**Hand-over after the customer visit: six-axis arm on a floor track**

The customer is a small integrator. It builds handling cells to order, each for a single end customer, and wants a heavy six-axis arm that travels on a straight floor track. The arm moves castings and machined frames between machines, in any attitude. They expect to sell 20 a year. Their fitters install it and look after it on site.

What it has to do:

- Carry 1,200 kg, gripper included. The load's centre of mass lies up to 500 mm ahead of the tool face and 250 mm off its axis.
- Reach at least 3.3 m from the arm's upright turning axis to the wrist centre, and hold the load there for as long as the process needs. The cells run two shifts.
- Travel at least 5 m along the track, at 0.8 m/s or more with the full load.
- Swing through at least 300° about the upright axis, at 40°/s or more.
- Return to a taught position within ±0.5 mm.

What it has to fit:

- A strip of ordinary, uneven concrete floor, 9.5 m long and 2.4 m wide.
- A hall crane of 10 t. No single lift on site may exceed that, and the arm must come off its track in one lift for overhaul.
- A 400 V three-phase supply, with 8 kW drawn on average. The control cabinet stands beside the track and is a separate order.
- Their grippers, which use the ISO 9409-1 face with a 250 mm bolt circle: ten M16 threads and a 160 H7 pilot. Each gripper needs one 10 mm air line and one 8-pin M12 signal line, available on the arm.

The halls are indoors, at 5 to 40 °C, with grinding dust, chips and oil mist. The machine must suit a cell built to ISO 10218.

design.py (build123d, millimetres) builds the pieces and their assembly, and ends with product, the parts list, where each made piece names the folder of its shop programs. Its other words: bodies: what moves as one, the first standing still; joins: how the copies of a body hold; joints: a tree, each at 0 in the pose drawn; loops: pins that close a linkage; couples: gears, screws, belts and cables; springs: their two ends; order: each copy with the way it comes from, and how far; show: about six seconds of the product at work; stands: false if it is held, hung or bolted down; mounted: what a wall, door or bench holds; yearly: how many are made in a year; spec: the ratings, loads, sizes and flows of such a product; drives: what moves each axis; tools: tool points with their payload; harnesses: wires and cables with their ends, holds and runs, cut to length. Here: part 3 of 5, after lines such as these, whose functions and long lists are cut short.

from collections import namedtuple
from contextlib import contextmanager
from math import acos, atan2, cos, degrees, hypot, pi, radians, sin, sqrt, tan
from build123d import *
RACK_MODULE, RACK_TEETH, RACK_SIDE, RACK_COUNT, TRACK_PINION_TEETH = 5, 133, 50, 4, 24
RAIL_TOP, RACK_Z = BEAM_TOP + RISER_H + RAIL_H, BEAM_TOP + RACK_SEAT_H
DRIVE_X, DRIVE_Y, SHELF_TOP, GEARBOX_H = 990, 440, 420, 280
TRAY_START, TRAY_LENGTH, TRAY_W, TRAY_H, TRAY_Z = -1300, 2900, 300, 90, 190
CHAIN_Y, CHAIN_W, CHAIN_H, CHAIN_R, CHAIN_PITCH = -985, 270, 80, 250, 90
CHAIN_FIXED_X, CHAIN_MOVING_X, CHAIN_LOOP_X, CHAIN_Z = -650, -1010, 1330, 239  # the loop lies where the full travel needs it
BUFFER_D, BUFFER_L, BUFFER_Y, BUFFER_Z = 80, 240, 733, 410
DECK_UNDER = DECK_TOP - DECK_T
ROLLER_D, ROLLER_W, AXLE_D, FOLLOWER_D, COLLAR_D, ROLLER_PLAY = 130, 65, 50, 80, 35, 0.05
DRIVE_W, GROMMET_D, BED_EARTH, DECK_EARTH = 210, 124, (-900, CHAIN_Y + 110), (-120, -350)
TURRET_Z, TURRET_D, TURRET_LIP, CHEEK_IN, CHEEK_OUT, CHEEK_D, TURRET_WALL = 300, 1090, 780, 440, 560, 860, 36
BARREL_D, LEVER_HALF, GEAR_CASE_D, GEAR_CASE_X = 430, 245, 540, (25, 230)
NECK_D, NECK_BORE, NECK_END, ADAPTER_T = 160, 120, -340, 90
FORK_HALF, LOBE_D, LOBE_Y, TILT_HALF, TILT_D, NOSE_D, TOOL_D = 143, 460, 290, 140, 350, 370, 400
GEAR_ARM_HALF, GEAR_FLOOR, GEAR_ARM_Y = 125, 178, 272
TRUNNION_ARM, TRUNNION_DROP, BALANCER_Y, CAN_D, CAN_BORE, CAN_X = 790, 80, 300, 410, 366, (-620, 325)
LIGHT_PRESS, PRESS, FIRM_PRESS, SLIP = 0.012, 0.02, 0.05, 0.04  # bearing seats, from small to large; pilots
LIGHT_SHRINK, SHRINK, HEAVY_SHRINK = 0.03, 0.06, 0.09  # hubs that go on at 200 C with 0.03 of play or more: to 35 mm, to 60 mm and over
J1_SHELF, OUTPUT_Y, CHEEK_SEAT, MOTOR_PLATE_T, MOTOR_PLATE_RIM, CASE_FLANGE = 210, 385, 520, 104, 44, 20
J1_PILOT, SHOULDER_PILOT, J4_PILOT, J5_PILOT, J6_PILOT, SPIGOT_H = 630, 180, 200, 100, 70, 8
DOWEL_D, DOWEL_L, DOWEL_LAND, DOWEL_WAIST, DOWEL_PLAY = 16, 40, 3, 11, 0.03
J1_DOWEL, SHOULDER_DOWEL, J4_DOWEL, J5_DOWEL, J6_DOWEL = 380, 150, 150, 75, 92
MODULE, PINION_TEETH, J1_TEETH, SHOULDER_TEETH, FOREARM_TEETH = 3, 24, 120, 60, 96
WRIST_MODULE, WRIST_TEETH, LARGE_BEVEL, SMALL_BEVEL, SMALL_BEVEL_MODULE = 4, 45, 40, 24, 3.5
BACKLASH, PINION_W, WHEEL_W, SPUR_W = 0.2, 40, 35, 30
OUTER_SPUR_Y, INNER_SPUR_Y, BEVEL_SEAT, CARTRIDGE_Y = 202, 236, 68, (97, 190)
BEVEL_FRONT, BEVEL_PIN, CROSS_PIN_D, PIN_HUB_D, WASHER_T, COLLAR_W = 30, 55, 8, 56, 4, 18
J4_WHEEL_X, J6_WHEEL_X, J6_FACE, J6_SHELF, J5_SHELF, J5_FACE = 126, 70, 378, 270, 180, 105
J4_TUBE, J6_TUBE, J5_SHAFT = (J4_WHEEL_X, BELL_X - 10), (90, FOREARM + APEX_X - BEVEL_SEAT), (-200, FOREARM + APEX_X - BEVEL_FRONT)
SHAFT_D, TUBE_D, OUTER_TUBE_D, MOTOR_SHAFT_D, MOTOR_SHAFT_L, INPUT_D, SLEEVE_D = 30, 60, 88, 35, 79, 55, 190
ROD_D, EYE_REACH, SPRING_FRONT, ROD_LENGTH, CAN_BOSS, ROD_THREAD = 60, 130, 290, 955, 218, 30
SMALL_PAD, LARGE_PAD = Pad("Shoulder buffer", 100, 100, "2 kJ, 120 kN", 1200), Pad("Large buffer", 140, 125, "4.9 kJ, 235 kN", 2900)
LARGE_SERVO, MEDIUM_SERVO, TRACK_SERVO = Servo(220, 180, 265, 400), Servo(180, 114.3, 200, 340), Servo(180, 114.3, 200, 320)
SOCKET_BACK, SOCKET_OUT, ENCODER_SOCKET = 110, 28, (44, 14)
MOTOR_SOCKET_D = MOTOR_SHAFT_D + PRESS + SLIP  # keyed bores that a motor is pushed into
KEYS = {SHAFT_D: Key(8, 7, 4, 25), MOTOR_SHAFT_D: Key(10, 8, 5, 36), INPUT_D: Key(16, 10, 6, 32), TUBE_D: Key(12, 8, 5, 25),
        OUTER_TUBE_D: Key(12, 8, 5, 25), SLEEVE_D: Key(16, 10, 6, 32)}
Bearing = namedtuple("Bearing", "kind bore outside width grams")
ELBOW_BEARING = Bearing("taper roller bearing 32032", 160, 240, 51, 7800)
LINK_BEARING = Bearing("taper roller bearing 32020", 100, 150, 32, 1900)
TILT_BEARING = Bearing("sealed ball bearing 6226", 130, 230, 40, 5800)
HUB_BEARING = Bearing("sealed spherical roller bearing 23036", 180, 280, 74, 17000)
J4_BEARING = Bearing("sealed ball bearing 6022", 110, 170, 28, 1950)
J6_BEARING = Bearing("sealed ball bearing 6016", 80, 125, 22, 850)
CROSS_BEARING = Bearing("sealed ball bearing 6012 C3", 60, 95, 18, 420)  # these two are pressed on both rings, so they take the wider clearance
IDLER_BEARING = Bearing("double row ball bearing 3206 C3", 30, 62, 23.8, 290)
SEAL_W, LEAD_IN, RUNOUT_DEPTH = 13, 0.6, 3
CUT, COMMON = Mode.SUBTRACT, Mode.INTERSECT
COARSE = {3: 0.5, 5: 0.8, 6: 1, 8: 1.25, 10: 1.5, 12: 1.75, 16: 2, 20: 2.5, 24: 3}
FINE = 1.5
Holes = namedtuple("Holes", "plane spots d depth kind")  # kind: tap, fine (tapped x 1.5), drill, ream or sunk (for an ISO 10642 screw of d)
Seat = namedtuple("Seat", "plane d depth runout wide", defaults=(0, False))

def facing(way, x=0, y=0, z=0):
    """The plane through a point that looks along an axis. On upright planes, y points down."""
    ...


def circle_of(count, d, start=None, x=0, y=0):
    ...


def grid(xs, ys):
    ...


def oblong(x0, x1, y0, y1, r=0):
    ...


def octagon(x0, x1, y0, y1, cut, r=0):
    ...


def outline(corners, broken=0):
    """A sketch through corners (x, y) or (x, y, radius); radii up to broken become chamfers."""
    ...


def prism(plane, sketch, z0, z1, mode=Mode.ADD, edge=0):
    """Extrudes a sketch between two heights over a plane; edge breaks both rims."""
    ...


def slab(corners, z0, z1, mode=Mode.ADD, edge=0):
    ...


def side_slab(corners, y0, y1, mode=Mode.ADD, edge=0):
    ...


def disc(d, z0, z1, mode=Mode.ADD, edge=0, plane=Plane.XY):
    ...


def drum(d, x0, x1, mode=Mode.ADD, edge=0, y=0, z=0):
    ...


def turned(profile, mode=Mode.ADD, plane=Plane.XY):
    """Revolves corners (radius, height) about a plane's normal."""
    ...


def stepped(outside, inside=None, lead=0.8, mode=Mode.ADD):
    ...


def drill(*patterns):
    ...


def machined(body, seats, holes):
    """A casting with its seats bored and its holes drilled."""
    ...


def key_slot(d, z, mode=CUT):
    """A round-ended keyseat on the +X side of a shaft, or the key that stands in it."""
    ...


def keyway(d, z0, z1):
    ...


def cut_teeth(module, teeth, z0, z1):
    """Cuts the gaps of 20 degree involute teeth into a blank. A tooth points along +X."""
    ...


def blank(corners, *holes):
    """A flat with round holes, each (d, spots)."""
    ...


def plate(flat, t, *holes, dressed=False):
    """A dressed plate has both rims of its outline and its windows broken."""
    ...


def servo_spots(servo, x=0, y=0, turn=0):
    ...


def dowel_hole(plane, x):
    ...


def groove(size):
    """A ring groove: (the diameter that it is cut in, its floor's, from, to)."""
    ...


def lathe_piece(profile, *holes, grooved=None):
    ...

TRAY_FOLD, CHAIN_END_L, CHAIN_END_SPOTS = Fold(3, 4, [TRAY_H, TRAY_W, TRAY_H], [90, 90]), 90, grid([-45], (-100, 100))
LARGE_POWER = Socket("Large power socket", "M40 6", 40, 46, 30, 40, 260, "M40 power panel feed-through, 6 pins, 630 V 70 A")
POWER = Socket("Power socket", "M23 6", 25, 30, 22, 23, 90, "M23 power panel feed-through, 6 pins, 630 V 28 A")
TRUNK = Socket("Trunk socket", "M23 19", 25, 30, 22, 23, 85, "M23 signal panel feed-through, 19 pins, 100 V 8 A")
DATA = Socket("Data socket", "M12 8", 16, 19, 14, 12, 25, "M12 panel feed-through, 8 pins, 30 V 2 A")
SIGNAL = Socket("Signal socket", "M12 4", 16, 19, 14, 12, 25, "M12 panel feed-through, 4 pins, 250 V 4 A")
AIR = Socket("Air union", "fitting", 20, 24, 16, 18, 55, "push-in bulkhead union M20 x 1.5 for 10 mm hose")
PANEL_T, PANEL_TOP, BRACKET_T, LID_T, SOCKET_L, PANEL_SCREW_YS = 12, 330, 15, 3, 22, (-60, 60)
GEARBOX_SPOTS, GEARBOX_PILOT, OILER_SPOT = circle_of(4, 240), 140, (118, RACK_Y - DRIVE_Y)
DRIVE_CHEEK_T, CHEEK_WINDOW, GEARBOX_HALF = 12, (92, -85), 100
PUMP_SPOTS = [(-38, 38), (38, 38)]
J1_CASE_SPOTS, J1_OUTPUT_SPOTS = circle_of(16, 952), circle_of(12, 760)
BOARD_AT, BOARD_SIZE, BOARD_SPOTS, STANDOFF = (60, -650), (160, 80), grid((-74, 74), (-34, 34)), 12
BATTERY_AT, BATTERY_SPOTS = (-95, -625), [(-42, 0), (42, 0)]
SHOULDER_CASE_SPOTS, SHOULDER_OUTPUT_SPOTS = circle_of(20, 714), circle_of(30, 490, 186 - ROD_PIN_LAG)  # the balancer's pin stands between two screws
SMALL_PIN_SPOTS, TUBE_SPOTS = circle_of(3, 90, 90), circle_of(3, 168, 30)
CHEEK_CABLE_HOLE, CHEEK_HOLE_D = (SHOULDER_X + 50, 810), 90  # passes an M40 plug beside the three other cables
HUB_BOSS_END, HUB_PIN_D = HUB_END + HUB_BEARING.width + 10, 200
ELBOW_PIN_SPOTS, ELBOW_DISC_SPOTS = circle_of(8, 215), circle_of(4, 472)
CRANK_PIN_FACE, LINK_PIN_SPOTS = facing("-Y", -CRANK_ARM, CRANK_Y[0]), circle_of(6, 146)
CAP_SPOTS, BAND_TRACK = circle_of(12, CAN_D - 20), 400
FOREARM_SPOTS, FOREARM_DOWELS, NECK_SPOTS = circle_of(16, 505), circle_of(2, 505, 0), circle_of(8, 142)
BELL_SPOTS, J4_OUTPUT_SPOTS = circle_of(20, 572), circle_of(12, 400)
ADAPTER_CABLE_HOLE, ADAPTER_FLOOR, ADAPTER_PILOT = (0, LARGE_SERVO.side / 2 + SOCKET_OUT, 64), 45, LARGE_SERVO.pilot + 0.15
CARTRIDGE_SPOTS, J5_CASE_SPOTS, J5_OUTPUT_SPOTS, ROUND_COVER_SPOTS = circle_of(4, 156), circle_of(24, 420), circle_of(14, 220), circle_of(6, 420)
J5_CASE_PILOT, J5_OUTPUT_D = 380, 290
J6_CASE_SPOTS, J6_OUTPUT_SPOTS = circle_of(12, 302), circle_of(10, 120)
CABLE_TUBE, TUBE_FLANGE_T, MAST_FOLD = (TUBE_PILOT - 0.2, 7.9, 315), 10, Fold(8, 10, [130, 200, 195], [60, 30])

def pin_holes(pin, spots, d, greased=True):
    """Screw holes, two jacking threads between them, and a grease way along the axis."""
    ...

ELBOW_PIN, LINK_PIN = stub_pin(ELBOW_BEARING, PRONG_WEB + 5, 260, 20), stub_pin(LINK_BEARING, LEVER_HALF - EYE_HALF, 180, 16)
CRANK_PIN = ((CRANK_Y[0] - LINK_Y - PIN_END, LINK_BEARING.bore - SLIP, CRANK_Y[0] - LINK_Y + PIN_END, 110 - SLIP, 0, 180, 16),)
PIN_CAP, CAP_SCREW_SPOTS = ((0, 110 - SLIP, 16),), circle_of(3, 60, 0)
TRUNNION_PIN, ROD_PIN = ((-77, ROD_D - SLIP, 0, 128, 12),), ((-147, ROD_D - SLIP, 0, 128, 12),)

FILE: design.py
# The hub bearing hands the rear link's pull from the crank to the lower arm, and aligns itself as the cheeks give.
# It slides on its journal, 5 mm off the shoulder, so that lower arm and crank are each drawn up to their own reducer
HUB_PIN = ((0, HUB_PIN_D + HEAVY_SHRINK, 100, HUB_BEARING.bore - SLIP, 105 + HUB_BEARING.width), (0, 140, 105 + HUB_BEARING.width))
ELBOW_PIN_HOLES, LINK_PIN_HOLES = pin_holes(ELBOW_PIN, ELBOW_PIN_SPOTS, 17.5), pin_holes(LINK_PIN, LINK_PIN_SPOTS, 13.5)
PIN_CAP_HOLES, SMALL_PIN_HOLES = [Holes(facing("+Z", z=16), CAP_SCREW_SPOTS, 12, 17, "sunk")], [Holes(facing("+Z", z=12), SMALL_PIN_SPOTS, 10, 13, "sunk")]
CRANK_PIN_HOLES = pin_holes(CRANK_PIN, LINK_PIN_SPOTS, 13.5, greased=False) + [Holes(facing("-Z", z=CRANK_PIN[0][0]), CAP_SCREW_SPOTS, 12, 24, "tap")]
BALANCER_CAP = ((-6, CAN_BORE - 0.5, 0, CAN_D, 16, CAN_D - 50, 28, 130, 38), (-6, CAN_BORE - 36, 12, 0, 38))
# A jack screw in the cap's middle takes the springs' 45 kN while the rod pin goes in; at work the hole is the can's breather
BALANCER_CAP_HOLES = [Holes(facing("+Z", z=16), CAP_SPOTS, 13.5, 17, "drill"), Holes(facing("+Z", z=38), [(0, 0)], 24, 33, "tap")]

PISTON = ((-35, CAN_BORE - 2, 0, 204, 20), (-35, ROD_THREAD + 2, 0, ROD_D + 0.1, 20))
BAND_GROOVE, PISTON_HOLES = (CAN_BORE - 2, CAN_BORE - 5, -25, -10), [Holes(facing("+Z", z=20), circle_of(2, 120), 12, 57, "drill")]
# Stud and bolt are of class 10.9, drawn to 250 kN with high-strength locker while a spanner holds the rod's flats.
# The springs' 45 to 81 kN then never part the faces, and swing the threads by 8 MPa either way, of 42 that they bear.
ROD_STUD_L, ROD_BOLT_L, ROD_FLATS, ROD_FLAT_ZS = 100, 80, 50, (ROD_LENGTH - 45, ROD_LENGTH - 15)
ROD_HOLES = [Holes(face, [(0, 0)], ROD_THREAD, 55, "fine") for face in (facing("-Z"), facing("+Z", z=ROD_LENGTH))]
ROD_EYE_T, ROD_EYE_HOLES = 60, [Holes(facing("-X", -EYE_REACH, 0, 30), [(0, 0)], ROD_THREAD, 55, "fine")]
ROD_EYE_SEATS = [Seat(facing("+Z", z=ROD_EYE_T), 70, ROD_EYE_T)]


def make_elbow_pin():
    return lathe_piece(ELBOW_PIN, *ELBOW_PIN_HOLES)


def make_link_pin():
    return lathe_piece(LINK_PIN, *LINK_PIN_HOLES)


def make_crank_pin():
    return lathe_piece(CRANK_PIN, *CRANK_PIN_HOLES)


def make_pin_cap():
    return lathe_piece(PIN_CAP, *PIN_CAP_HOLES)


def make_trunnion_pin():
    return lathe_piece(TRUNNION_PIN, *SMALL_PIN_HOLES)


def make_rod_pin():
    return lathe_piece(ROD_PIN, *SMALL_PIN_HOLES)


def make_hub_pin():
    return lathe_piece(HUB_PIN)


def make_balancer_cap():
    return lathe_piece(BALANCER_CAP, *BALANCER_CAP_HOLES)


def make_spring_plate():
    return lathe_piece(PISTON, *PISTON_HOLES, grooved=BAND_GROOVE)


def make_balancer_rod():
    with BuildPart() as part:
        disc(ROD_D, 0, ROD_LENGTH)
        for s in (1, -1):
            slab(oblong(s * ROD_FLATS / 2, s * ROD_D, -ROD_D, ROD_D), *ROD_FLAT_ZS, CUT)
        drill(*ROD_HOLES)
    return part.part


def rod_eye_flat():
    with BuildSketch() as sketch:
        Circle(62)
        add(outline(oblong(-EYE_REACH, 0, -32, 32, 3)))
        fillet(sketch.vertices().filter_by_position(Axis.X, -60, -45), 20)
    return sketch.sketch


def make_rod_eye():
    return machined(plate(rod_eye_flat(), ROD_EYE_T), ROD_EYE_SEATS, ROD_EYE_HOLES)


# ======== Gears and shafts ========
# The shop has no gear grinder, so no gear is quenched once it has teeth: they are finish-hobbed in hardened and tempered 42CrMo4,
# on the ground bore, and then only nitrided at 510 C, which leaves flanks and bore as cut

Gear = namedtuple("Gear", "module teeth width bore before after lip groove", defaults=((), (), (), None))  # before, after: the hub's steps below and above the teeth
SNUG, TIGHT, VERY_TIGHT = PRESS - LIGHT_SHRINK, PRESS - SHRINK, PRESS - HEAVY_SHRINK  # bores, on shafts that are PRESS over size
MOTOR_PINION = Gear(MODULE, PINION_TEETH, PINION_W, MOTOR_SHAFT_D + SNUG)
LONG_REACH = J4_WHEEL_X + WHEEL_W + 3 - GEAR_CASE_X[0] - MOTOR_SHAFT_L
LONG_PINION = Gear(MODULE, PINION_TEETH, PINION_W, MOTOR_SHAFT_D + SNUG, after=(58, LONG_REACH + PINION_W))
TRACK_PINION = Gear(RACK_MODULE, TRACK_PINION_TEETH, 50, INPUT_D + TIGHT)
J1_GEAR, SHOULDER_GEAR = Gear(MODULE, J1_TEETH, WHEEL_W, SLEEVE_D), Gear(MODULE, SHOULDER_TEETH, WHEEL_W, INPUT_D + TIGHT)
J6_BEARING_X = GEAR_CASE_X[0] + SPIGOT_H + 2  # it floats in its seat, ahead of the motor neck's spigot
J6_HUB, J4_RACE_END = J6_BEARING_X - J6_WHEEL_X, GEAR_CASE_X[1] + J4_BEARING.width
J4_GEAR = Gear(MODULE, FOREARM_TEETH, WHEEL_W, OUTER_TUBE_D + VERY_TIGHT, after=(124, 55))
# On the bench the sleeve is shrunk on the J4 tube and, when cold, takes the bearing. The forearm slides over that, and the hot gear meets only the tube.
J4_SLEEVE = ((GEAR_CASE_X[1], J4_BEARING.bore + PRESS, J4_RACE_END, 124, J4_RACE_END + 12), (GEAR_CASE_X[1], OUTER_TUBE_D + TIGHT, J4_RACE_END + 12))
J6_GEAR = Gear(MODULE, FOREARM_TEETH, WHEEL_W, TUBE_D + TIGHT, (J6_HUB, J6_BEARING.bore + PRESS, J6_HUB + J6_BEARING.width, 92), (92, 52))
OUTER_SPUR, INNER_SPUR = (Gear(WRIST_MODULE, WRIST_TEETH, SPUR_W, d) for d in (TUBE_D + TIGHT, SHAFT_D - LIGHT_SHRINK))
IDLER_LIP = 2
IDLER_SEAT = IDLER_LIP + IDLER_BEARING.width
IDLER = Gear(WRIST_MODULE, WRIST_TEETH, SPUR_W, IDLER_BEARING.outside - PRESS, after=(80, SPUR_W + 2), lip=(54, IDLER_LIP),
             groove=(IDLER_BEARING.outside, 65, IDLER_SEAT, IDLER_SEAT + 2.15))  # DIN 472


def gear_blank(gear):
    outside = (*gear.before, 0, gear.module * (gear.teeth + 2), gear.width, *gear.after)
    return outside, (outside[0], *gear.lip, gear.bore, outside[-1])


def spur_gear(gear):
    outside, inside = gear_blank(gear)
    with BuildPart() as part:
        stepped(outside, inside)
        if gear.groove:
            groove(gear.groove)
        if round(gear.bore) in KEYS:
            keyway(round(gear.bore), outside[0], outside[-1])
        cut_teeth(gear.module, gear.teeth, 0, gear.width)
    return part.part


def make_motor_pinion():
    return spur_gear(MOTOR_PINION)


def make_long_pinion():
    return spur_gear(LONG_PINION)


def make_track_pinion():
    return spur_gear(TRACK_PINION)


def make_j1_gear():
    return spur_gear(J1_GEAR)


def make_shoulder_gear():
    return spur_gear(SHOULDER_GEAR)


def make_j4_gear():
    return spur_gear(J4_GEAR)


def make_j4_sleeve():
    return lathe_piece(J4_SLEEVE)


def make_j6_gear():
    return spur_gear(J6_GEAR)


def make_outer_wrist_gear():
    return spur_gear(OUTER_SPUR)


def make_inner_wrist_gear():
    return spur_gear(INNER_SPUR)


def make_idler_gear():
    return spur_gear(IDLER)


Shaft = namedtuple("Shaft", "d bore length keys pins", defaults=((), ()))  # keys, pins: heights of keyseats and cross holes
NEEDLE_BEARING_BORE = 30  # shaft diameter, inside the needles
NEEDLE_BEARING_OD = 37  # outside diameter, once pressed in
NEEDLE_BEARING_L = 20  # width
NEEDLE_BEARING_NEEDLE = 2.5  # needle diameter
NEEDLE_BEARING_N = 31  # needles
NEEDLE_BEARING_WALL = 1.0  # cup wall
CROSS_END, J5_INPUT_END = INNER_SPUR_Y + SPUR_W, 254
J4_DRIVE = Shaft(OUTER_TUBE_D + PRESS, 68.9, J4_TUBE[1] - J4_TUBE[0], (20, J4_TUBE[1] - J4_TUBE[0] - 25))
J6_DRIVE = Shaft(TUBE_D + PRESS, 36.3, J6_TUBE[1] - J6_TUBE[0])
# This tube is longer than the mill's travel, so round pegs key its two shrunk-on gears
PEG = KEYS[TUBE_D]
PEG_HOLES = [Holes(facing("+X", TUBE_D / 2, 0, z), [(0, 0)], PEG.width, PEG.depth, "ream") for z in (24, J6_DRIVE.length - 15)]
SHIM_T = 1  # the tube's ends are ground square; the stack is measured, and the shim picked that leaves the J5 shaft 0.05 of end float
J5_COLLAR_X = J6_TUBE[0] - WASHER_T - SHIM_T - COLLAR_W / 2
J5_DRIVE = Shaft(SHAFT_D, 0, J5_SHAFT[1] - J5_SHAFT[0], pins=(30, J5_COLLAR_X - J5_SHAFT[0], J5_SHAFT[1] - J5_SHAFT[0] - BEVEL_PIN + BEVEL_FRONT))
CROSS_TUBE = Shaft(TUBE_D + PRESS, NEEDLE_BEARING_OD, OUTER_SPUR_Y + SPUR_W - BEVEL_SEAT, (15, OUTER_SPUR_Y + 15 - BEVEL_SEAT))
CROSS_SHAFT = Shaft(SHAFT_D, 0, CROSS_END - BEVEL_FRONT, (CROSS_END - 16 - BEVEL_FRONT,), (BEVEL_PIN - BEVEL_FRONT,))
THROUGH_SHAFT = Shaft(SHAFT_D, 0, CROSS_END + J5_INPUT_END, (16, 45, CROSS_END + J5_INPUT_END - 16), (J5_INPUT_END + BEVEL_PIN,))
CARTRIDGE_L = CARTRIDGE_Y[1] - CARTRIDGE_Y[0]
CARTRIDGE = ((0, TILT_BEARING.bore - SLIP, GEAR_FLOOR - CARTRIDGE_Y[0], 180, CARTRIDGE_L),
             (0, CROSS_BEARING.outside - PRESS, CROSS_BEARING.width, 86, CARTRIDGE_L - CROSS_BEARING.width, CROSS_BEARING.outside - PRESS, CARTRIDGE_L))
CARTRIDGE_HOLES = [Holes(facing("+Z", z=CARTRIDGE_L), CARTRIDGE_SPOTS, 9, 13, "drill")]
SHAFT_COLLAR = ((-COLLAR_W / 2, PIN_HUB_D, COLLAR_W / 2), (-COLLAR_W / 2, SHAFT_D + SLIP, COLLAR_W / 2))
TUBE_COLLAR = ((CARTRIDGE_Y[1], 70, OUTER_SPUR_Y), (CARTRIDGE_Y[1], TUBE_D + TIGHT, OUTER_SPUR_Y))
AXLE_CLIP = INNER_SPUR_Y + IDLER_SEAT - FORK_HALF
IDLER_AXLE = ((0, 40 + SHRINK, GEAR_FLOOR - FORK_HALF, 50, OUTER_SPUR_Y - FORK_HALF - 4, 38, OUTER_SPUR_Y + IDLER_LIP - FORK_HALF, IDLER_BEARING.bore + LIGHT_PRESS, AXLE_CLIP + 5),)
AXLE_GROOVE = (IDLER_BEARING.bore, 28.6, AXLE_CLIP, AXLE_CLIP + 1.6)  # DIN 471
IDLER_SPACER = tuple((OUTER_SPUR_Y + IDLER_SEAT, d, INNER_SPUR_Y + IDLER_LIP) for d in (38, IDLER_BEARING.bore + 0.1))
NECK_L = GEAR_CASE_X[0] - NECK_END
NECK = ((-SPIGOT_H, J6_BEARING.outside, 0, NECK_D, NECK_L), (-SPIGOT_H, NECK_BORE - 10, NECK_L - 70, NECK_BORE, NECK_L))  # the gearhead is its rear spigot
NECK_HOLES = [Holes(facing("-Z"), NECK_SPOTS, 8, 18, "tap"), Holes(facing("+Z", z=NECK_L), NECK_SPOTS, 8, 18, "tap")]


def cross_holes(d, heights):
    return [Holes(facing("+Y", 0, d / 2, z), [(0, 0)], CROSS_PIN_D, d + 2, "ream") for z in heights]


def shaft(size, lead=0):
    with BuildPart() as part:
        stepped((0, size.d, size.length), (0, size.bore, size.length), lead)
        for z in size.keys:
            key_slot(round(size.d), z)
        drill(*cross_holes(size.d, size.pins))
    return part.part


def make_j4_drive_tube():
    return shaft(J4_DRIVE)


NEEDLE_SPAN = 100  # a second bearing stands this far behind the front one, and holds the long J5 shaft straight under its overhung bevel gear
NEEDLE_SEATS = [Seat(facing("-Z"), NEEDLE_BEARING_OD, NEEDLE_BEARING_L), Seat(facing("+Z", z=J6_DRIVE.length), NEEDLE_BEARING_OD, NEEDLE_SPAN + NEEDLE_BEARING_L)]


def make_j6_drive_tube():
    return machined(shaft(J6_DRIVE), NEEDLE_SEATS, PEG_HOLES)


def make_j5_drive_shaft():
    return shaft(J5_DRIVE)


def make_cross_tube():
    return shaft(CROSS_TUBE, 0.8)


def make_cross_shaft():
    return shaft(CROSS_SHAFT)


def make_through_shaft():
    return shaft(THROUGH_SHAFT)


def make_bearing_cartridge():
    return lathe_piece(CARTRIDGE, *CARTRIDGE_HOLES)


def make_idler_axle():
    return lathe_piece(IDLER_AXLE, grooved=AXLE_GROOVE)


def make_idler_spacer():
    return lathe_piece(IDLER_SPACER)


def make_shaft_collar():
    return lathe_piece(SHAFT_COLLAR, *cross_holes(PIN_HUB_D, [0]))


def make_tube_collar():
    return lathe_piece(TUBE_COLLAR)


def make_motor_neck():
    return lathe_piece(NECK, *NECK_HOLES)


# ======== Bought parts ========

def make_screw(standard, d, length):
    head = {3: 5.5, 6: 10, 8: 13, 10: 16}.get(d, 1.5 * d)
    key = {3: 2.5, 6: 5, 8: 6, 10: 8, 12: 10, 16: 14, 20: 17}.get(d) if standard == "ISO4762" else d / 2 if standard == "ISO4026" else {6: 4, 8: 5, 10: 6, 12: 8, 16: 10}.get(d)
    shank = [(0, -length), (d / 2 - 0.6, -length), (d / 2, 0.6 - length)]
    crown = {"ISO4762": [(d / 2, 0), (head / 2, 0), (head / 2, 0.9 * d), (head / 2 - 0.1 * d, d), (0, d)],
             "ISO7380": [(d / 2, 0), (0.875 * d, 0), (0.875 * d, 0.15 * d), (0.5 * d, 0.55 * d), (0, 0.55 * d)],
             "ISO10642": [(d / 2, -0.62 * d), (1.12 * d, 0), (0, 0)]}.get(standard, [(d / 2, 0), (0, 0)])
    with BuildPart() as part:
        turned(shank + crown)
        if standard == "ISO4017":
            slab(circle_of(6, 1.5 * d / cos(pi / 6), 0), 0, 0.625 * d)
        elif standard != "ROD":
            slab(circle_of(6, key / cos(pi / 6), 0), crown[-1][1] - 0.4 * d, crown[-1][1], CUT)
    return part.part


def make_nut(d, across, height, collar=0):
    with BuildPart() as part:
        slab(circle_of(6, across / cos(pi / 6), 0), 0, height)
        if collar:
            disc(0.94 * across, height, collar)
        disc(d, 0, height + collar, CUT)
    return part.part


def make_ring(*profile):
    with BuildPart() as part:
        stepped(*profile, lead=0)
    return part.part


def raceway(bearing, gap):
    mid, w = (bearing.bore + bearing.outside) / 4 + gap, bearing.width
    return [(mid + w / 8, 0), (mid - w / 8, -w)] if "taper" in bearing.kind else [(mid, 0), (mid, -w / 4), (mid + w / 8, -w / 2), (mid, -3 * w / 4), (mid, -w)]


def make_bearing_ring(bearing, outer):
    """The bearing hangs below z = 0; a taper bearing's inner ring has its back there."""
    r = (bearing.outside if outer else bearing.bore) / 2
    with BuildPart() as part:
        turned(raceway(bearing, 0.03 * outer) + [(r, -bearing.width, 2), (r, 0, 2)])
    return part.part


def make_needle_bearing_cup():
    with BuildPart() as cup:
        Cylinder(NEEDLE_BEARING_OD / 2, NEEDLE_BEARING_L)
        fillet(cup.edges().filter_by(GeomType.CIRCLE), 0.8 * NEEDLE_BEARING_WALL)  # drawn and rolled over
        Cylinder(NEEDLE_BEARING_OD / 2 - NEEDLE_BEARING_WALL, NEEDLE_BEARING_L - 2 * NEEDLE_BEARING_WALL, mode=Mode.SUBTRACT)
        Cylinder(NEEDLE_BEARING_BORE / 2 + 0.2 * NEEDLE_BEARING_NEEDLE, NEEDLE_BEARING_L, mode=Mode.SUBTRACT)  # the lips keep the cage in
    return Pos(0, 0, NEEDLE_BEARING_L / 2) * cup.part


def make_needle_bearing_needles():
    middle, room = (NEEDLE_BEARING_BORE + NEEDLE_BEARING_NEEDLE) / 2, NEEDLE_BEARING_L - 2 * NEEDLE_BEARING_WALL
    with BuildPart() as needles:
        Cylinder(middle + 0.25 * NEEDLE_BEARING_NEEDLE, room - 0.2)  # the cage
        Cylinder(middle - 0.2 * NEEDLE_BEARING_NEEDLE, room, mode=Mode.SUBTRACT)
        with PolarLocations(middle, NEEDLE_BEARING_N):
            Cylinder(NEEDLE_BEARING_NEEDLE / 2 - 0.01, room - 0.4 * NEEDLE_BEARING_NEEDLE - 0.6)
    return Pos(0, 0, NEEDLE_BEARING_L / 2) * needles.part


def make_circlip(seat, free_edge, t):
    """An open ring between the groove's floor and its free edge; the lugs are left off"""
    with BuildPart() as part:
        revolve(Plane.XZ * outline(oblong(seat / 2, free_edge / 2, 0, t)), Axis.Z, 335)
    return part.part


JAW_D, JAW_GAP, JAW_HUB, JAW_ANGLE = 80, 24, 45, 22.5


def jaws(z0, z1, starts):
    for start in starts:
        revolve(Plane.XZ.rotated((0, 0, start)) * outline(oblong(24, JAW_D / 2, z0, z1)), Axis.Z, JAW_ANGLE)


def make_coupling_hub(keyed):
    """The shaft ends at z = 0, and the jaws point down."""
    with BuildPart() as part:
        stepped((0, JAW_D, 15, PIN_HUB_D, JAW_HUB), (0, MOTOR_SHAFT_D + SNUG if keyed else SHAFT_D - LIGHT_SHRINK, JAW_HUB), lead=0)
        jaws(3 - JAW_GAP, 0, [start + JAW_ANGLE * keyed for start in range(0, 360, 90)])
        if keyed:
            keyway(MOTOR_SHAFT_D, 0, JAW_HUB)
        else:
            drill(*cross_holes(PIN_HUB_D, J5_DRIVE.pins[:1]))
    return part.part


def make_coupling_spider():
    with BuildPart() as part:
        stepped((-JAW_GAP, 48, 0), (-JAW_GAP, 38, 0), lead=0)
        jaws(3 - JAW_GAP, -3, [start + JAW_ANGLE for start in range(0, 360, 45)])
    return part.part


def make_diamond_dowel():
    """The round half is pressed in. The half that stands out is relieved to two lands at +Y and -Y, so its hole may stray along X"""
    head, middle = DOWEL_D - DOWEL_PLAY, DOWEL_L / 2
    side = [(DOWEL_LAND / 2, -DOWEL_D), (DOWEL_LAND / 2, 0.2 - head / 2), (DOWEL_WAIST / 2, 0), (DOWEL_LAND / 2, head / 2 - 0.2), (DOWEL_LAND / 2, DOWEL_D),
            (DOWEL_D, DOWEL_D), (DOWEL_D, -DOWEL_D)]
    with BuildPart() as part:
        stepped((0, DOWEL_D + PRESS, middle, head, DOWEL_L))
        for s in (1, -1):
            slab([(s * x, y) for x, y in side], middle, DOWEL_L, CUT)
    return part.part


def make_key(d):
    with BuildPart() as part:
        key_slot(d, 0, Mode.ADD)
    return part.part


def widened(steps, gap):
    """The room for a stepped round piece: a gap on each diameter and on each shoulder."""
    room = list(steps)
    for k in range(2, len(steps) - 1, 2):
        room[k] += gap if steps[k - 1] > steps[k + 1] else -gap
    room[1::2] = [d + 2 * gap for d in steps[1::2]]
    room[0], room[-1] = steps[0] - gap, steps[-1] + gap
    return room


def rotor_steps(servo):
    return -MOTOR_SHAFT_L, MOTOR_SHAFT_D + PRESS, 30, servo.side / 2, servo.length - 130, MOTOR_SHAFT_D, servo.length - 100, servo.side / 1.6, servo.length - 90, 20, servo.length - 30


def sockets_of(servo):
    """The angled sockets for power and for the encoder, which look toward the flange: the mouth of each, and its thread."""
    half, z = servo.side / 2, servo.length - SOCKET_BACK
    return ((0, half + SOCKET_OUT, z), 40 if servo is LARGE_SERVO else 23), ((ENCODER_SOCKET[0], half + ENCODER_SOCKET[1], z), 12)


def make_servo_stator(servo):
    half = servo.side / 2
    with BuildPart() as part:
        slab(octagon(-half, half, -half, half, 14), 0, 20)
        waist, seam = servo.side - servo.circle / sqrt(2) + 17, servo.length - SOCKET_BACK
        slab(octagon(4 - half, half - 4, 4 - half, half - 4, waist, 8), 19, servo.length - 20)
        for z0, z1 in ((16, seam), (seam, servo.length)):  # the winding's case, and the cover of brake and encoder
            slab(octagon(-half, half, -half, half, waist, 10), z0, z1, edge=10)
        if servo is not TRACK_SERVO:
            slab(oblong(-0.6 * half, 0.6 * half, -0.6 * half, 0.6 * half, 8), servo.length - 5, servo.length + 4)  # end panel
        disc(servo.pilot - SLIP, -4, 0)
        for (x, y, z), d in sockets_of(servo):
            slab(oblong(x - d / 2 - 4, x + d / 2 + 4, half - 10, y + d / 2 + 4, 6), z + 14, z + 26 + d)
            disc(d, 0, 15, plane=facing("+Z", x, y, z))
        stepped(widened(rotor_steps(servo), 0.04), lead=0, mode=CUT)
        drill(Holes(facing("+Z", z=20), servo_spots(servo), 13.5, 22, "drill"))
    return part.part


def make_keyed(outside, inside=None, key=None, hollow_key=None):
    """A unit's turning part; key: (d, z) of a key in its shaft; hollow_key: (d, z0, z1) of a keyway in its bore."""
    with BuildPart() as part:
        stepped(outside, inside, lead=0)
        if key:
            key_slot(*key, Mode.ADD)
        if hollow_key:
            keyway(*hollow_key)
    return part.part


# Cycloidal reducers with their own main bearings and seals. The output face is z = 0
Reducer = namedtuple("Reducer", "name ratio grams case output input case_holes output_holes")
WIDE_SLIP = 0.26  # pilots over 500 mm are H8/e8
J1_GEAR_Z, SHOULDER_GEAR_Z, J6_STUB = 48, 202, BEVEL_SEAT - J6_FACE
SLEEVE_TOP, CASE_SEAT = J1_GEAR_Z + WHEEL_W + 2, CHEEK_OUT - OUTPUT_Y
J1_REDUCER = Reducer("hollow cycloidal reducer 1000 x 170, 80:1, 25 kN m, main bearing for 200 kN m", 80, (210000, 400000, 18000),
                     (-170, 900 - WIDE_SLIP, -90, 1000, -50, 900, -15), (-170, 820, -110, 850, -60, 820, 0, J1_PILOT - WIDE_SLIP, SPIGOT_H),
                     ((-170, SLEEVE_D, -100, 220, -60, SLEEVE_D + HEAVY_SHRINK, SLEEVE_TOP), (-170, 150, SLEEVE_TOP - SEAL_W, 160, SLEEVE_TOP), (SLEEVE_D, J1_GEAR_Z + WHEEL_W / 2)),
                     [Holes(facing("+Z", z=-50), J1_CASE_SPOTS, 22, 40, "drill")], [Holes(facing("+Z"), J1_OUTPUT_SPOTS, 20, 36, "tap"), dowel_hole(facing("+Z"), J1_DOWEL)])
SHOULDER_REDUCER = Reducer("cycloidal reducer 760 x 195, 240:1, 66 kN m", 240, (200000, 290000, 5000),
                           (15, 660 - WIDE_SLIP, CASE_SEAT, 760 - WIDE_SLIP, CASE_SEAT + CASE_FLANGE), (-SPIGOT_H, SHOULDER_PILOT - SLIP, 0, 560, 60, 590, 110, 560, CASE_SEAT + CASE_FLANGE),
                           ((30, INPUT_D, 80, 80, 120, INPUT_D + PRESS, SHOULDER_GEAR_Z + WHEEL_W + 2), None, (INPUT_D, SHOULDER_GEAR_Z + WHEEL_W / 2)),
                           [Holes(facing("-Z", z=CASE_SEAT), SHOULDER_CASE_SPOTS, 22, CASE_FLANGE, "drill")],
                           [Holes(facing("+Z", z=150), SHOULDER_OUTPUT_SPOTS, 22, 150, "drill"), dowel_hole(facing("-Z"), SHOULDER_DOWEL)])
J4_REDUCER = Reducer("hollow cycloidal reducer 620 x 110, 90:1, 15 kN m", 90, (52000, 115000, 10000),
                     (12, 520, 70, 620, 100, 520 - WIDE_SLIP, 110), (-SPIGOT_H, J4_PILOT - SLIP, 0, 460, 35, 480, 65, 460, 110),
                     ((5, 120, 40, 140, 70, 120, 170), (5, 66, 110, OUTER_TUBE_D, 170), None, (OUTER_TUBE_D, 110, 170)),
                     [Holes(facing("+Z", z=100), BELL_SPOTS, 13.5, 30, "drill")], [Holes(facing("+Z", z=86), J4_OUTPUT_SPOTS, 17.5, 86, "drill"), dowel_hole(facing("-Z"), J4_DOWEL)])
J5_SEAT, J5_BACK, J5_GRIP, LOBE_SEAM, J5_SOCKET = J5_SHELF - J5_FACE, LOBE_Y - J5_FACE, 150, (138, 146), (90, 150)
J5_REDUCER = Reducer("cycloidal reducer 460 x 185, 120:1, 15 kN m", 120, (70000, 101000, 1200),
                     (TILT_HALF + 6 - J5_FACE, J5_CASE_PILOT, J5_SEAT, LOBE_D, LOBE_SEAM[0], LOBE_D - 8, LOBE_SEAM[1], LOBE_D, J5_BACK),
                     (-SPIGOT_H, J5_PILOT - SLIP, 0, J5_OUTPUT_D, 85, 340, 150, J5_OUTPUT_D, J5_BACK - 5),
                     ((J5_SOCKET[0], 56, 110, 70, 130, 56, J5_SOCKET[1]), (J5_SOCKET[0], SHAFT_D + SLIP, J5_SOCKET[1]), None, (SHAFT_D, *J5_SOCKET)),
                     [Holes(facing("+Z", z=J5_BACK - 14), J5_CASE_SPOTS, 13.5, J5_BACK - J5_SEAT - 14, "drill"), Holes(facing("+Z", z=J5_BACK), ROUND_COVER_SPOTS, 8, 18, "tap")],
                     [Holes(facing("+Z", z=J5_GRIP), J5_OUTPUT_SPOTS, 22, J5_GRIP, "drill"), dowel_hole(facing("-Z"), J5_DOWEL)])
# J5 is geared down at its motor, so that the wrist's gears run at 1,000 rpm and 9.4 m/s at most
GEARHEAD_TIP, GEARHEAD_SOCKET = NECK_END - ADAPTER_FLOOR - J5_SHAFT[0] + JAW_GAP, ADAPTER_T - ADAPTER_FLOOR - MOTOR_SHAFT_L
J5_GEARHEAD = Reducer("planetary gearbox 120, 3:1, 200 N m", 3, (6500, 3000, 700),
                      (-105, NECK_BORE - 0.1, 0, 176, 20, 100, 36), (GEARHEAD_TIP, MOTOR_SHAFT_D + PRESS, GEARHEAD_TIP + JAW_HUB, 45, -95, 90, -45),
                      ((-60, 20, -40, 60, 0, 52, 36), (-60, 0, GEARHEAD_SOCKET - 2, MOTOR_SOCKET_D, 36), None, (MOTOR_SHAFT_D, GEARHEAD_SOCKET, 36)),
                      [Holes(facing("+Z", z=20), NECK_SPOTS, 9, 20, "drill")], [])
J6_REDUCER = Reducer("cycloidal reducer 330 x 118, 64:1, 5 kN m", 64, (22000, 28000, 7000),
                     (-275, 100, -118, 270 - SLIP, -108, 330, -83, 270, -10), (-100, 220, -75, 240, -45, 220, 0, J6_PILOT - SLIP, SPIGOT_H),
                     ((J6_STUB, TUBE_D + PRESS, CARTRIDGE_Y[0] - J6_FACE, 70, -250, 76, -140, TUBE_D, -55), None, (TUBE_D, J6_STUB + 15)),
                     [Holes(facing("+Z", z=-83), J6_CASE_SPOTS, 13.5, 25, "drill")], [Holes(facing("+Z"), J6_OUTPUT_SPOTS, 20, 35, "tap"), dowel_hole(facing("+Z"), J6_DOWEL)])
PINION_Z = RACK_Z - SHELF_TOP
TRACK_GEARBOX = Reducer("planetary gearbox 180, 16:1, 1100 N m", 16, (30000, 9000, 2000),
                        (-12, GEARBOX_PILOT, 0, 186, 120, 170, GEARBOX_H), (PINION_Z, INPUT_D + PRESS, PINION_Z + RACK_SIDE, 70, 30, 130, 150),
                        ((110, 30, 170, 70, GEARBOX_H - 40, 52, GEARBOX_H - 20), (110, 0, GEARBOX_H - MOTOR_SHAFT_L - 2, MOTOR_SOCKET_D, GEARBOX_H - 20), None,
                         (MOTOR_SHAFT_D, GEARBOX_H - MOTOR_SHAFT_L, GEARBOX_H)),
                        [Holes(facing("+Z", z=20), GEARBOX_SPOTS, 14.5, 20, "drill"), Holes(facing("+Z", z=GEARBOX_H), servo_spots(TRACK_SERVO), 12, 24, "tap")],
                        [Holes(facing("-Z", z=PINION_Z), [(0, 0)], 12, 28, "tap")])


def counterbore(holes):
    with BuildSketch() as sketch:
        with Locations(*holes.spots):
            Circle(0.75 * holes.d)
    prism(holes.plane, sketch.sketch, 0, 60, CUT)


def make_reducer_case(reducer):
    with BuildPart() as part:
        stepped(reducer.case)
        if reducer is TRACK_GEARBOX:
            slab(octagon(-GEARBOX_HALF, GEARBOX_HALF, -GEARBOX_HALF, GEARBOX_HALF, 12), 0, 20)
            slab(octagon(-90, 90, -90, 90, 24), GEARBOX_H - 70, GEARBOX_H)
            disc(TRACK_SERVO.pilot, GEARBOX_H - 25, GEARBOX_H, CUT)
        if reducer is J5_REDUCER:
            disc(J5_OUTPUT_D + 2, reducer.output[-1], J5_BACK, CUT)
            counterbore(reducer.case_holes[0])
        for steps in (reducer.output, reducer.input[0]):
            stepped(widened(steps, 0.04), lead=0, mode=CUT)
        drill(*reducer.case_holes)
    return part.part


def make_reducer_output(reducer):
    with BuildPart() as part:
        stepped(reducer.output, lead=0)
        if reducer is TRACK_GEARBOX:
            key_slot(INPUT_D, PINION_Z + 25, Mode.ADD)
        if reducer is J5_GEARHEAD:
            key_slot(MOTOR_SHAFT_D, GEARHEAD_TIP + JAW_HUB / 2, Mode.ADD)
        stepped(widened(reducer.input[0], 0.04), lead=0, mode=CUT)
        if reducer.input[1] and reducer.input[1][1]:
            disc(reducer.input[1][1] + 8, reducer.output[0], reducer.output[-1], CUT)
        for holes in reducer.output_holes:
            if holes.kind == "drill":
                counterbore(holes)
        drill(*reducer.output_holes)
    return part.part


CHAIN_CLAMP_D, TIE_MOUNT_H = 60, 20
CHAIN_FIXED_HOLES = [Holes(facing("-Z", z=TRAY_Z + TRAY_FOLD.t - CHAIN_Z), CHAIN_END_SPOTS, 8, 20, "tap"),
                     Holes(facing("+Z", z=PANEL_TOP - CHAIN_Z), grid([-45], PANEL_SCREW_YS), 6, 16, "tap")]
CHAIN_MOVING_HOLES = [Holes(facing("-Z", z=DECK_UNDER - CHAIN_Z - 2 * CHAIN_R), CHAIN_END_SPOTS, 12, 30, "tap")]


def chain_run(places, half, bottom, top, holes, bare=0):
    """An end bracket with its strain relief, and links at places; the last few are bare of cross bars."""
    with BuildPart() as cheeks:
        for s in (1, -1):
            side_slab(octagon(-CHAIN_PITCH / 2 - 9, CHAIN_PITCH / 2 + 9, -CHAIN_H / 2 + 3, CHAIN_H / 2 - 3, 14), s * (half - 16), s * half)
    with BuildPart() as link:
        add(cheeks.part)
        for s in (1, -1):
            slab(oblong(-25, 25, 8 - half, half - 8), s * (CHAIN_H / 2 - 9), s * (CHAIN_H / 2 - 3))
    with BuildPart() as part:
        slab(oblong(-CHAIN_END_L, 0, -half, half), bottom, top)
        drum(CHAIN_CLAMP_D, -CHAIN_END_L, 0, CUT)
        drill(*holes)
        add([place * (link.part if k < len(places) - bare else cheeks.part) for k, place in enumerate(places)])
    return part.part


def make_chain_lower_run():
    places = [Pos(CHAIN_PITCH * (k + 0.5), 0, -3) for k in range((CHAIN_LOOP_X - CHAIN_FIXED_X) // CHAIN_PITCH)]
    return chain_run(places, CHAIN_W / 2 - 17, TRAY_Z + TRAY_FOLD.t - CHAIN_Z, PANEL_TOP - CHAIN_Z, CHAIN_FIXED_HOLES)


def make_chain_upper_run():  # here the loop travels with the carriage
    straight = CHAIN_LOOP_X - CHAIN_MOVING_X
    places = [Pos(CHAIN_PITCH * (k + 0.5)) for k in range(straight // CHAIN_PITCH)]
    places += [Pos(straight, 0, -CHAIN_R) * Rot(0, angle, 0) * Pos(0, 0, CHAIN_R) for angle in range(10, 180, 20)]
    return chain_run(places, CHAIN_W / 2, DECK_UNDER - CHAIN_Z - 2 * CHAIN_R, CHAIN_H / 2, CHAIN_MOVING_HOLES, bare=3)


PUMP_H, PUMP_HOLES = 80, [Holes(facing("-Z"), [(x, -y) for x, y in PUMP_SPOTS], 12, 24, "tap")]


def make_lubricator_pump():
    with BuildPart() as part:
        slab(oblong(-56, 56, -56, 56, 16), 0, PUMP_H, edge=8)
        drill(*PUMP_HOLES)
    return part.part


def make_capped(d, length, stud=0):
    """A round body with a broken rim, on an M16 stud if it has one."""
    with BuildPart() as part:
        turned([(0, -stud), *[(8, -stud), (8, 0)] * bool(stud), (d / 2, 0), (d / 2, length, 12), (0, length)])
    return part.part


def make_encoder_cap():
    with BuildPart() as part:
        add(make_capped(165, 30))
        add(make_capped(80, 44))
    return part.part


def make_threaded_body(d, length, across, head, bore=0):
    """A threaded barrel below z = 0 under a hexagon."""
    with BuildPart() as part:
        disc(d, -length, 0)
        slab(circle_of(6, across / cos(pi / 6)), 0, head)
        if bore:
            disc(bore, 0.25 * head, head, CUT)
    return part.part


def make_feed_through(size):
    with BuildPart() as part:
        add(make_threaded_body(size.thread, SOCKET_L, size.across, size.head / 3))
        disc(size.nose, 0, size.head)
    return part.part


def make_tie_mount():
    with BuildPart() as part:
        disc(6, -10, 0)
        slab(oblong(-8, 8, -16, 16, 3), 0, TIE_MOUNT_H)
        slab(oblong(-10, 10, -5, 5), TIE_MOUNT_H - 8, TIE_MOUNT_H - 4, CUT)
    return part.part


def make_battery():
    with BuildPart() as part:
        extrude(blank(oblong(-50, 50, -12, 12, 4), (6.6, BATTERY_SPOTS)), LID_T)
        slab(oblong(-34, 34, -34, 34, 8), 0, 38)
    return part.part


# ======== Parts list ========

YELLOW, BLACK, RED, GREY = "#e6b032 paint", "#232325 paint", "#e2231c paint", "#d8d8d8 paint"
IRON, STEEL, S355, C45, ALLOY = "ductile iron", "mild steel S235", "structural steel S355", "steel C45", "alloy steel 42CrMo4"
PIECES, MAKERS = {}, {}

def threads_of(holes):
    return [{"male": False, "d": d, "pitch": FINE if kind == "fine" else COARSE[d], "from": plane.from_local_coords(spot), "to": plane.from_local_coords((*spot, -depth))}
            for plane, spots, d, depth, kind in holes if kind in ("tap", "fine") for spot in spots]


def stud_thread(d, pitch, length, plain=0):
    return [{"male": True, "d": d, "pitch": pitch, "from": [0, 0, -plain], "to": [0, 0, -length]}]


def made(material, finish, *names, **more):
    for name in names:
        folder = name.lower().replace(" ", "_")
        PIECES[name], MAKERS[name] = {"folder": folder, "material": material, "finish": finish, **more}, (globals()["make_" + folder],)


def bought(name, sold_as, maker, finish=None, grams=None, material=None, threads=None, **more):
    entry = {"bought": sold_as, "finish": finish, "grams": grams, "material": material, "threads": threads, **more}
    PIECES[name], MAKERS[name] = {key: value for key, value in entry.items() if value}, maker


made(IRON, YELLOW, "Base", "Turret", "Motor plate", "Lower arm", "Crank", "Rear link", "Balancer can", "Elbow housing", "Forearm", "Bell ring", "Wrist body", "Tilt housing")
made(IRON, BLACK, "Roller box")
made(S355, GREY, "Beam", "Edge beam", "Rail riser", "Rack seat", "Stop block")
made(STEEL, GREY, "Cross tie", "Foot", "Floor plate", "End plate", "End cover", "End lug", "Chain tray", "Tray bracket", "Connector panel", "Switch flag", "Guard hatch")
made(STEEL, GREY, "Outer guard", "Service guard", "Inner guard", inside=BLACK)
made(STEEL, RED, "Deck", "Lubricator bracket", "Chain outrigger")
made(STEEL, BLACK, "Hood", "Hood back", "Elbow disc", "Motor neck", "Inlet cover", "Drive bracket", "Drive cheek", "Pinion washer", "Wiper keeper", "Switch bracket",
     "Battery lid", "Tube flange", "Cable mast", "Tie bridge", "Arm panel", "Loop hanger")
made(STEEL, "chrome", "Cable tube")
made(STEEL, YELLOW, "Counterweight", "Round cover", "Gear cover", "Arm hatch", "Balancer cap")
made(S355, YELLOW, "Rod eye", "J1 stop pin")
made("aluminium 6061-T6", BLACK, "Motor adapter")
made(C45, "#3a3a3c steel", "Rack")
made(ALLOY, "#3a3a3c steel", "Rail")
made("felt", "dark grey felt", "Rail wiper")
made(C45, "blackened steel", "Spring plate", "Bearing cartridge", "Hub pin", "Shaft collar", "Tube collar", "Idler spacer", "J4 sleeve")
made(ALLOY, YELLOW, "Tool flange", "Link pin", "Crank pin", "Pin cap")
made(ALLOY, "blackened steel", "Elbow pin", "Trunnion pin", "Rod pin", "Roller axle", "Axle cap", "Idler axle")
made(ALLOY, "ground steel", "J4 drive tube", "J6 drive tube", "Cross tube")
made("hardened shaft steel", "ground steel", "J5 drive shaft", "Cross shaft", "Through shaft", "Balancer rod")
made(ALLOY, "ground steel", "Motor pinion", "Long pinion", "Track pinion", "J1 gear", "Shoulder gear", "J4 gear", "J6 gear", "Outer wrist gear", "Inner wrist gear", "Idler gear")
made("acetal (POM)", "black plastic", "Glide mat")
made("FR4", "green plastic", "Battery board")

Spring = namedtuple("Spring", "outer wire coils free")
# Wound with opposite hands: 117 N/mm together, 45 to 81 kN between 861 and 553 mm, and solid at 500. J2's whole range takes the coils' insides
# from 430 to 775 MPa and from 410 to 740, and a stroke from 0 to 60 degrees through 135
OUTER_SPRING, INNER_SPRING = Spring(356, 40, 10.5, 1240), Spring(268, 30, 14.5, 1240)


def coil(spring):
    return make_ring((0, spring.outer, SPRING_LENGTH), (0, spring.outer - 2 * spring.wire, SPRING_LENGTH))


def make_outer_spring():
    return coil(OUTER_SPRING)


def make_inner_spring():
    return coil(INNER_SPRING)


made("spring steel", "blackened steel", "Outer spring", "Inner spring")  # hot-coiled from ground 52CrMoV4 bar; ends ground, shot-peened and pre-set

SERVOS = {"Large servo": (LARGE_SERVO, "AC servo motor 220 frame, 65 N m at stall, 3000 rpm, 400 V 28 A, with 24 V spring brake and absolute encoder", 72000, 22000),
          "Wrist servo": (MEDIUM_SERVO, "AC servo motor 180 frame, 50 N m at stall, 3000 rpm, 400 V 22 A, with 24 V spring brake and absolute encoder", 40000, 12000),
          "Track servo": (TRACK_SERVO, "AC servo motor 180 frame, 35 N m at stall, 3000 rpm, 400 V 16 A, with 24 V spring brake and absolute encoder", 36000, 11000)}
for name, (size, sold_as, stator_grams, rotor_grams) in SERVOS.items():
    bought(f"{name} stator", sold_as, (make_servo_stator, size), BLACK, stator_grams, "steel")
    bought(f"{name} rotor", sold_as, (make_keyed, rotor_steps(size), None, (MOTOR_SHAFT_D, 20 - MOTOR_SHAFT_L)), "ground steel", rotor_grams, "steel")
bought("Encoder cap", SERVOS["Track servo"][1], (make_encoder_cap,), "#e2231c plastic", 600, "PA6-GF30")

REDUCERS = {"J1 reducer": J1_REDUCER, "Shoulder reducer": SHOULDER_REDUCER, "J4 reducer": J4_REDUCER, "J5 reducer": J5_REDUCER, "J6 reducer": J6_REDUCER,
            "J5 gearhead": J5_GEARHEAD, "Track gearbox": TRACK_GEARBOX}
for name, unit in REDUCERS.items():
    bought(f"{name} case", unit.name, (make_reducer_case, unit), YELLOW if unit is J5_REDUCER else BLACK, unit.grams[0], "steel", threads_of(unit.case_holes))
    bought(f"{name} output", unit.name, (make_reducer_output, unit), "blackened steel", unit.grams[1], "steel", threads_of(unit.output_holes))
    bought(f"{name} input", unit.name, (make_keyed, *unit.input), "ground steel", unit.grams[2], "steel")

BEARINGS = {"Elbow bearing": ELBOW_BEARING, "Link bearing": LINK_BEARING, "Tilt bearing": TILT_BEARING, "Hub bearing": HUB_BEARING, "J4 bearing": J4_BEARING,
            "J6 bearing": J6_BEARING, "Cross bearing": CROSS_BEARING, "Idler bearing": IDLER_BEARING,
            "Track roller": Bearing("sealed yoke track roller bearing NNTR50, 190 kN dynamic, 260 kN static", AXLE_D, ROLLER_D, ROLLER_W, 5200)}
for name, size in BEARINGS.items():
    for ring, share in (("inner", 0.45), ("outer", 0.55)):
        bought(f"{name} {ring} ring", f"{size.kind}, {size.bore} x {size.outside} x {size.width}", (make_bearing_ring, size, ring == "outer"), "ground steel",
               round(share * size.grams), "bearing steel 100Cr6")
for name, size in (("Elbow seal", ELBOW_BEARING), ("Link seal", LINK_BEARING)):
    bought(name, f"rotary shaft seal {size.bore + 10} x {size.outside} x {SEAL_W}, type A, nbr",
           (make_ring, (-SEAL_W, size.outside, 0), (-SEAL_W, size.outside - 8, -4, size.bore + 10, 0)), "black rubber", size.outside, "rubber NBR")


def make_bevel_gear(teeth):
    """A straight mitre gear, with the apex of its cones at the origin."""
    small = teeth == SMALL_BEVEL
    module, toe = (SMALL_BEVEL_MODULE, 0.67) if small else (MODULE, 0.78)
    r, bore, back = module * teeth / 2, (SHAFT_D - LIGHT_SHRINK if small else TUBE_D + TIGHT) / 2, BEVEL_SEAT - WASHER_T if small else CARTRIDGE_Y[0]
    cone = lambda height, share=1: ((r + height / sqrt(2)) * share, (r - height / sqrt(2)) * share)
    hub = ([(bore, BEVEL_FRONT), (bore, back), (PIN_HUB_D / 2, back), (PIN_HUB_D / 2, 47)] if small else
           [(36, 49), (36, BEVEL_SEAT), (bore, BEVEL_SEAT), (bore, back), (36, back), (42, back - 4), (42, 70)])
    side = [(height * module, pi * module / 4 + 0.2 + height * module * tan(radians(lean))) for height, lean in ((-1.25, 15), (0, 0), (1.2, 25))]
    gap = lambda share: Face(Wire.make_polygon([(cone(h, share)[0], y * share, cone(h, share)[1]) for h, y in side + [(h, -y) for h, y in side[::-1]]]))
    with BuildPart() as space:
        loft([gap(toe - 0.05), gap(1.05)], ruled=True)
    with BuildPart() as part:
        turned(hub + [cone(-1.6 * module), cone(module), cone(module, toe), cone(-1.6 * module, toe)])
        if small:
            drill(*cross_holes(PIN_HUB_D, [BEVEL_PIN]))
        else:
            keyway(TUBE_D, BEVEL_SEAT, back)
        with PolarLocations(0, teeth, 180 / teeth):
            add(space.part, mode=CUT)
    return part.part


bought("Large bevel gear", "hardened mitre gear, module 3, 40 teeth, bore 60 R6 with keyway", (make_bevel_gear, LARGE_BEVEL), "ground steel", 1700, "steel")
bought("Small bevel gear", "hardened mitre gear, module 3.5, 24 teeth, face 20, bore 30 R6", (make_bevel_gear, SMALL_BEVEL), "ground steel", 650, "steel")
JAW_COUPLING = "backlash-free jaw coupling, size 38, 325 N m"
bought("Keyed coupling hub", f"hub of a {JAW_COUPLING}, bore 35 with keyway", (make_coupling_hub, True), "steel", 950, "steel")
bought("Pinned coupling hub", f"hub of a {JAW_COUPLING}, bore 30", (make_coupling_hub, False), "steel", 1030, "steel")
bought("Coupling spider", f"spider of a {JAW_COUPLING}", (make_coupling_spider,), "#c0281e plastic", 55, "TPU")
bought("Bore circlip", "bore circlip DIN 472 62 x 2", (make_circlip, IDLER.groove[1], 55, 2), "blackened steel", 11, "spring steel", flexible=True)
bought("Shaft circlip", "shaft circlip DIN 471 30 x 1.5", (make_circlip, AXLE_GROOVE[1], 35, 1.5), "blackened steel", 3, "spring steel", flexible=True)
bought("Centre seal", "rotary shaft seal 140 x 160 x 13, type A, nbr", (make_ring, (-SEAL_W, 160, 0), (-SEAL_W, 152, -4, CABLE_TUBE[0], 0)), "black rubber", 90, "rubber NBR")
bought("Wear band", f"split guide ring {CAN_BORE} x {BAND_GROOVE[1]} x 15, bronze-filled PTFE", (make_circlip, BAND_GROOVE[1], CAN_BORE - 0.1, 14.9), "#6b4a2b plastic", 125, "PTFE", flexible=True)
bought("Needle cup", "drawn cup needle bearing HK3020, 30 x 37 x 20", (make_needle_bearing_cup,), "bright steel", 21.45, "case-hardened sheet steel")
bought("Needle cage", "drawn cup needle bearing HK3020, 30 x 37 x 20", (make_needle_bearing_needles,), "bright steel", 17.55, "bearing steel 100Cr6 needles in a steel cage")
bought("Thrust washer", "needle thrust bearing AXK3047 with two AS washers, 30 x 47 x 4", (make_ring, (0.03, 47, WASHER_T - 0.03), (0.03, SHAFT_D + 0.1, WASHER_T - 0.03)),
       "bright steel", 26, "bearing steel 100Cr6")  # cage and washers are drawn as one ring
bought("Shim ring", "shim ring DIN 988 30 x 42 x 1, from a graded set", (make_ring, (0, 42, SHIM_T), (0, SHAFT_D + 0.1, SHIM_T)), "bright steel", 5, "steel")
BUSH_PRESS, BUSH_PLAY = 0.04, 0.1  # pressing in leaves 0.06 of the play
bought("Short bush", "graphite-plugged bronze bush 60 x 70 x 35", (make_ring, (-35, 70 + BUSH_PRESS, 0), (-35, ROD_D + BUSH_PLAY, 0)), "bronze", 290, "phosphor bronze")
bought("Tube grommet", "push-in cable grommet for a bore of 124", (make_ring, (-20, GROMMET_D + 0.4, 0, CABLE_TUBE[0], 5), (-20, 114, 5)), "black rubber", 80, "rubber NBR")
bought("Long bush", "graphite-plugged bronze bush 60 x 70 x 60", (make_ring, (-60, 70 + BUSH_PRESS, 0), (-60, ROD_D + BUSH_PLAY, 0)), "bronze", 490, "phosphor bronze")
bought("Small key", "parallel key DIN6885 A 8 x 7 x 25", (make_key, SHAFT_D), "steel", 10, C45)
bought("Large key", "parallel key DIN6885 A 12 x 8 x 25", (make_key, TUBE_D), "steel", 17, C45)
bought("Peg key", "hardened roller 12 x 8", (make_ring, (-PEG.depth, PEG.width, PEG.height - PEG.depth)), "ground steel", 7, "bearing steel 100Cr6")
bought("Cross pin", "heavy coiled pin 8 x 55, ISO 8748", (make_ring, (0, CROSS_PIN_D + SHRINK, 55)), "blackened steel", 17, "steel")
bought("Forearm dowel", f"ISO2338 {DOWEL_D}x{DOWEL_L}", (make_ring, (0, DOWEL_D, DOWEL_L)))
bought("Diamond dowel", f"hardened diamond locating pin {DOWEL_D} x {DOWEL_L}, shank p6, relieved head f6", (make_diamond_dowel,), "ground steel", 50, "steel")
bought("Plate O-ring", "O-ring 650 x 5, NBR", (make_ring, (0, 660, 4), (0, 650, 4)), "black rubber", 48, "rubber NBR")  # drawn squeezed by 20%
# Each guide roller is set to the rail by its collar, 1 mm eccentric; stud, collar and turning ring are drawn as one centred piece
bought("Guide roller", "eccentric stud track roller NUKRE80, M30 x 1.5, 69 kN dynamic, 98 kN static", (make_ring, (-63, 30, -29, COLLAR_D - SLIP, 0, 47, 1, FOLLOWER_D, 36)),
       "ground steel", 1700, "bearing steel 100Cr6", stud_thread(30, FINE, 63, 31))
bought("Stud nut", "thin hexagon nut M30 x 1.5, ISO 8675", (make_nut, 30, 46, 15), "zinc steel", 110, "steel", threads_of([Holes(facing("+Z", z=15), [(0, 0)], 30, 15, "fine")]))
bought("Lock nut M6", "ISO7040 M6", (make_nut, 6, 10, 5.2, 7))
bought("Earth nut", "ISO4032 M8", (make_nut, 8, 13, 6.8))
bought("Vent plug", "screw plug M12 x 1.5 with sealing ring", (make_threaded_body, 12, 12, 17, 8), "zinc steel", 22, "steel", stud_thread(12, FINE, 12))
bought("Cheek grommet", f"push-in cable grommet for a bore of {CHEEK_HOLE_D}", (make_ring, (-30, CHEEK_HOLE_D + 0.4, 0, CHEEK_HOLE_D + 12, 4), (-30, CHEEK_HOLE_D - 8, 4)),
       "black rubber", 55, "rubber NBR")
bought("Rod stud", f"stud M30 x 1.5 x {ROD_STUD_L}, DIN 976, class 10.9, rolled thread", (make_screw, "ROD", ROD_THREAD, ROD_STUD_L), "blackened steel", 520, "steel",
       stud_thread(ROD_THREAD, FINE, ROD_STUD_L))
bought("Rod bolt", f"hexagon bolt M30 x 1.5 x {ROD_BOLT_L}, DIN 961, class 10.9", (make_screw, "ISO4017", ROD_THREAD, ROD_BOLT_L), "blackened steel", 680, "steel",
       stud_thread(ROD_THREAD, FINE, ROD_BOLT_L))
# Two buffers take 9.8 kJ: the carriage at full speed, with its motors still pushing; body and plunger are drawn as one
bought("Track buffer", "hydraulic end buffer 80 x 240, stroke 100, 6 kJ, 75 kN, stud M16", (make_capped, BUFFER_D, BUFFER_L, 24), "zinc steel", 6500, "steel",
       stud_thread(16, COARSE[16], 24))
for size in (SMALL_PAD, LARGE_PAD):
    bought(size.piece, f"solid polyurethane buffer {size.d} x {size.height}, {size.rating}, stud M16", (make_capped, size.d, size.height, 22), "#d8d2b8 plastic", size.grams, "TPU",
           stud_thread(16, COARSE[16], 22))
bought("Grease nipple", "grease nipple M8, DIN 71412 A", (make_threaded_body, 8, 7, 9, 12), "zinc steel", 6, "steel", stud_thread(8, COARSE[8], 7))
bought("Oil nozzle", "rack oiling nozzle M12 with 6 mm push-in fitting", (make_threaded_body, 12, 75, 17, 20), "brass", 80, "brass", stud_thread(12, COARSE[12], 20))
bought("Limit switch", "inductive proximity switch M30 x 1.5, 24 V, 10 mm range, M12 socket", (make_threaded_body, 30, 32, 36, 24), "nickel", 150, "brass", stud_thread(30, FINE, 32))
for size in (LARGE_POWER, POWER, TRUNK, DATA, SIGNAL, AIR):
    bought(size.piece, size.sold_as, (make_feed_through, size), "nickel", size.grams, "brass", stud_thread(size.thread, FINE, SOCKET_L))
bought("Tie mount", "cable tie mount with stud M6", (make_tie_mount,), "black plastic", 12, "PA6-GF30", stud_thread(6, COARSE[6], 10))
bought("Standoff", "hexagon standoff M3 x 12, male and female", (make_threaded_body, 3, 6, 5.5, STANDOFF, 3), "brass", 2, "brass",
       stud_thread(3, COARSE[3], 6) + threads_of([Holes(facing("+Z", z=STANDOFF), [(0, 0)], 3, 9, "tap")]))
bought("Battery", "lithium battery pack 6 V, two D cells, with lead", (make_battery,), "black plastic", 260, "ABS")
CHAIN = "energy chain 80 x 270, bend radius 250, 57 links, with snap-open cross bars, end brackets and split strain relief"
bought("Chain lower run", CHAIN, (make_chain_lower_run,), "black plastic", 10000, "PA6-GF30", threads_of(CHAIN_FIXED_HOLES))
bought("Chain upper run", CHAIN, (make_chain_upper_run,), "black plastic", 15000, "PA6-GF30", threads_of(CHAIN_MOVING_HOLES))
LUBRICATOR = "automatic lubricator 24 V 5 W, two outlets, 400 ml cartridge"
bought("Lubricator pump", LUBRICATOR, (make_lubricator_pump,), "black plastic", 1100, "PA6-GF30", threads_of(PUMP_HOLES))
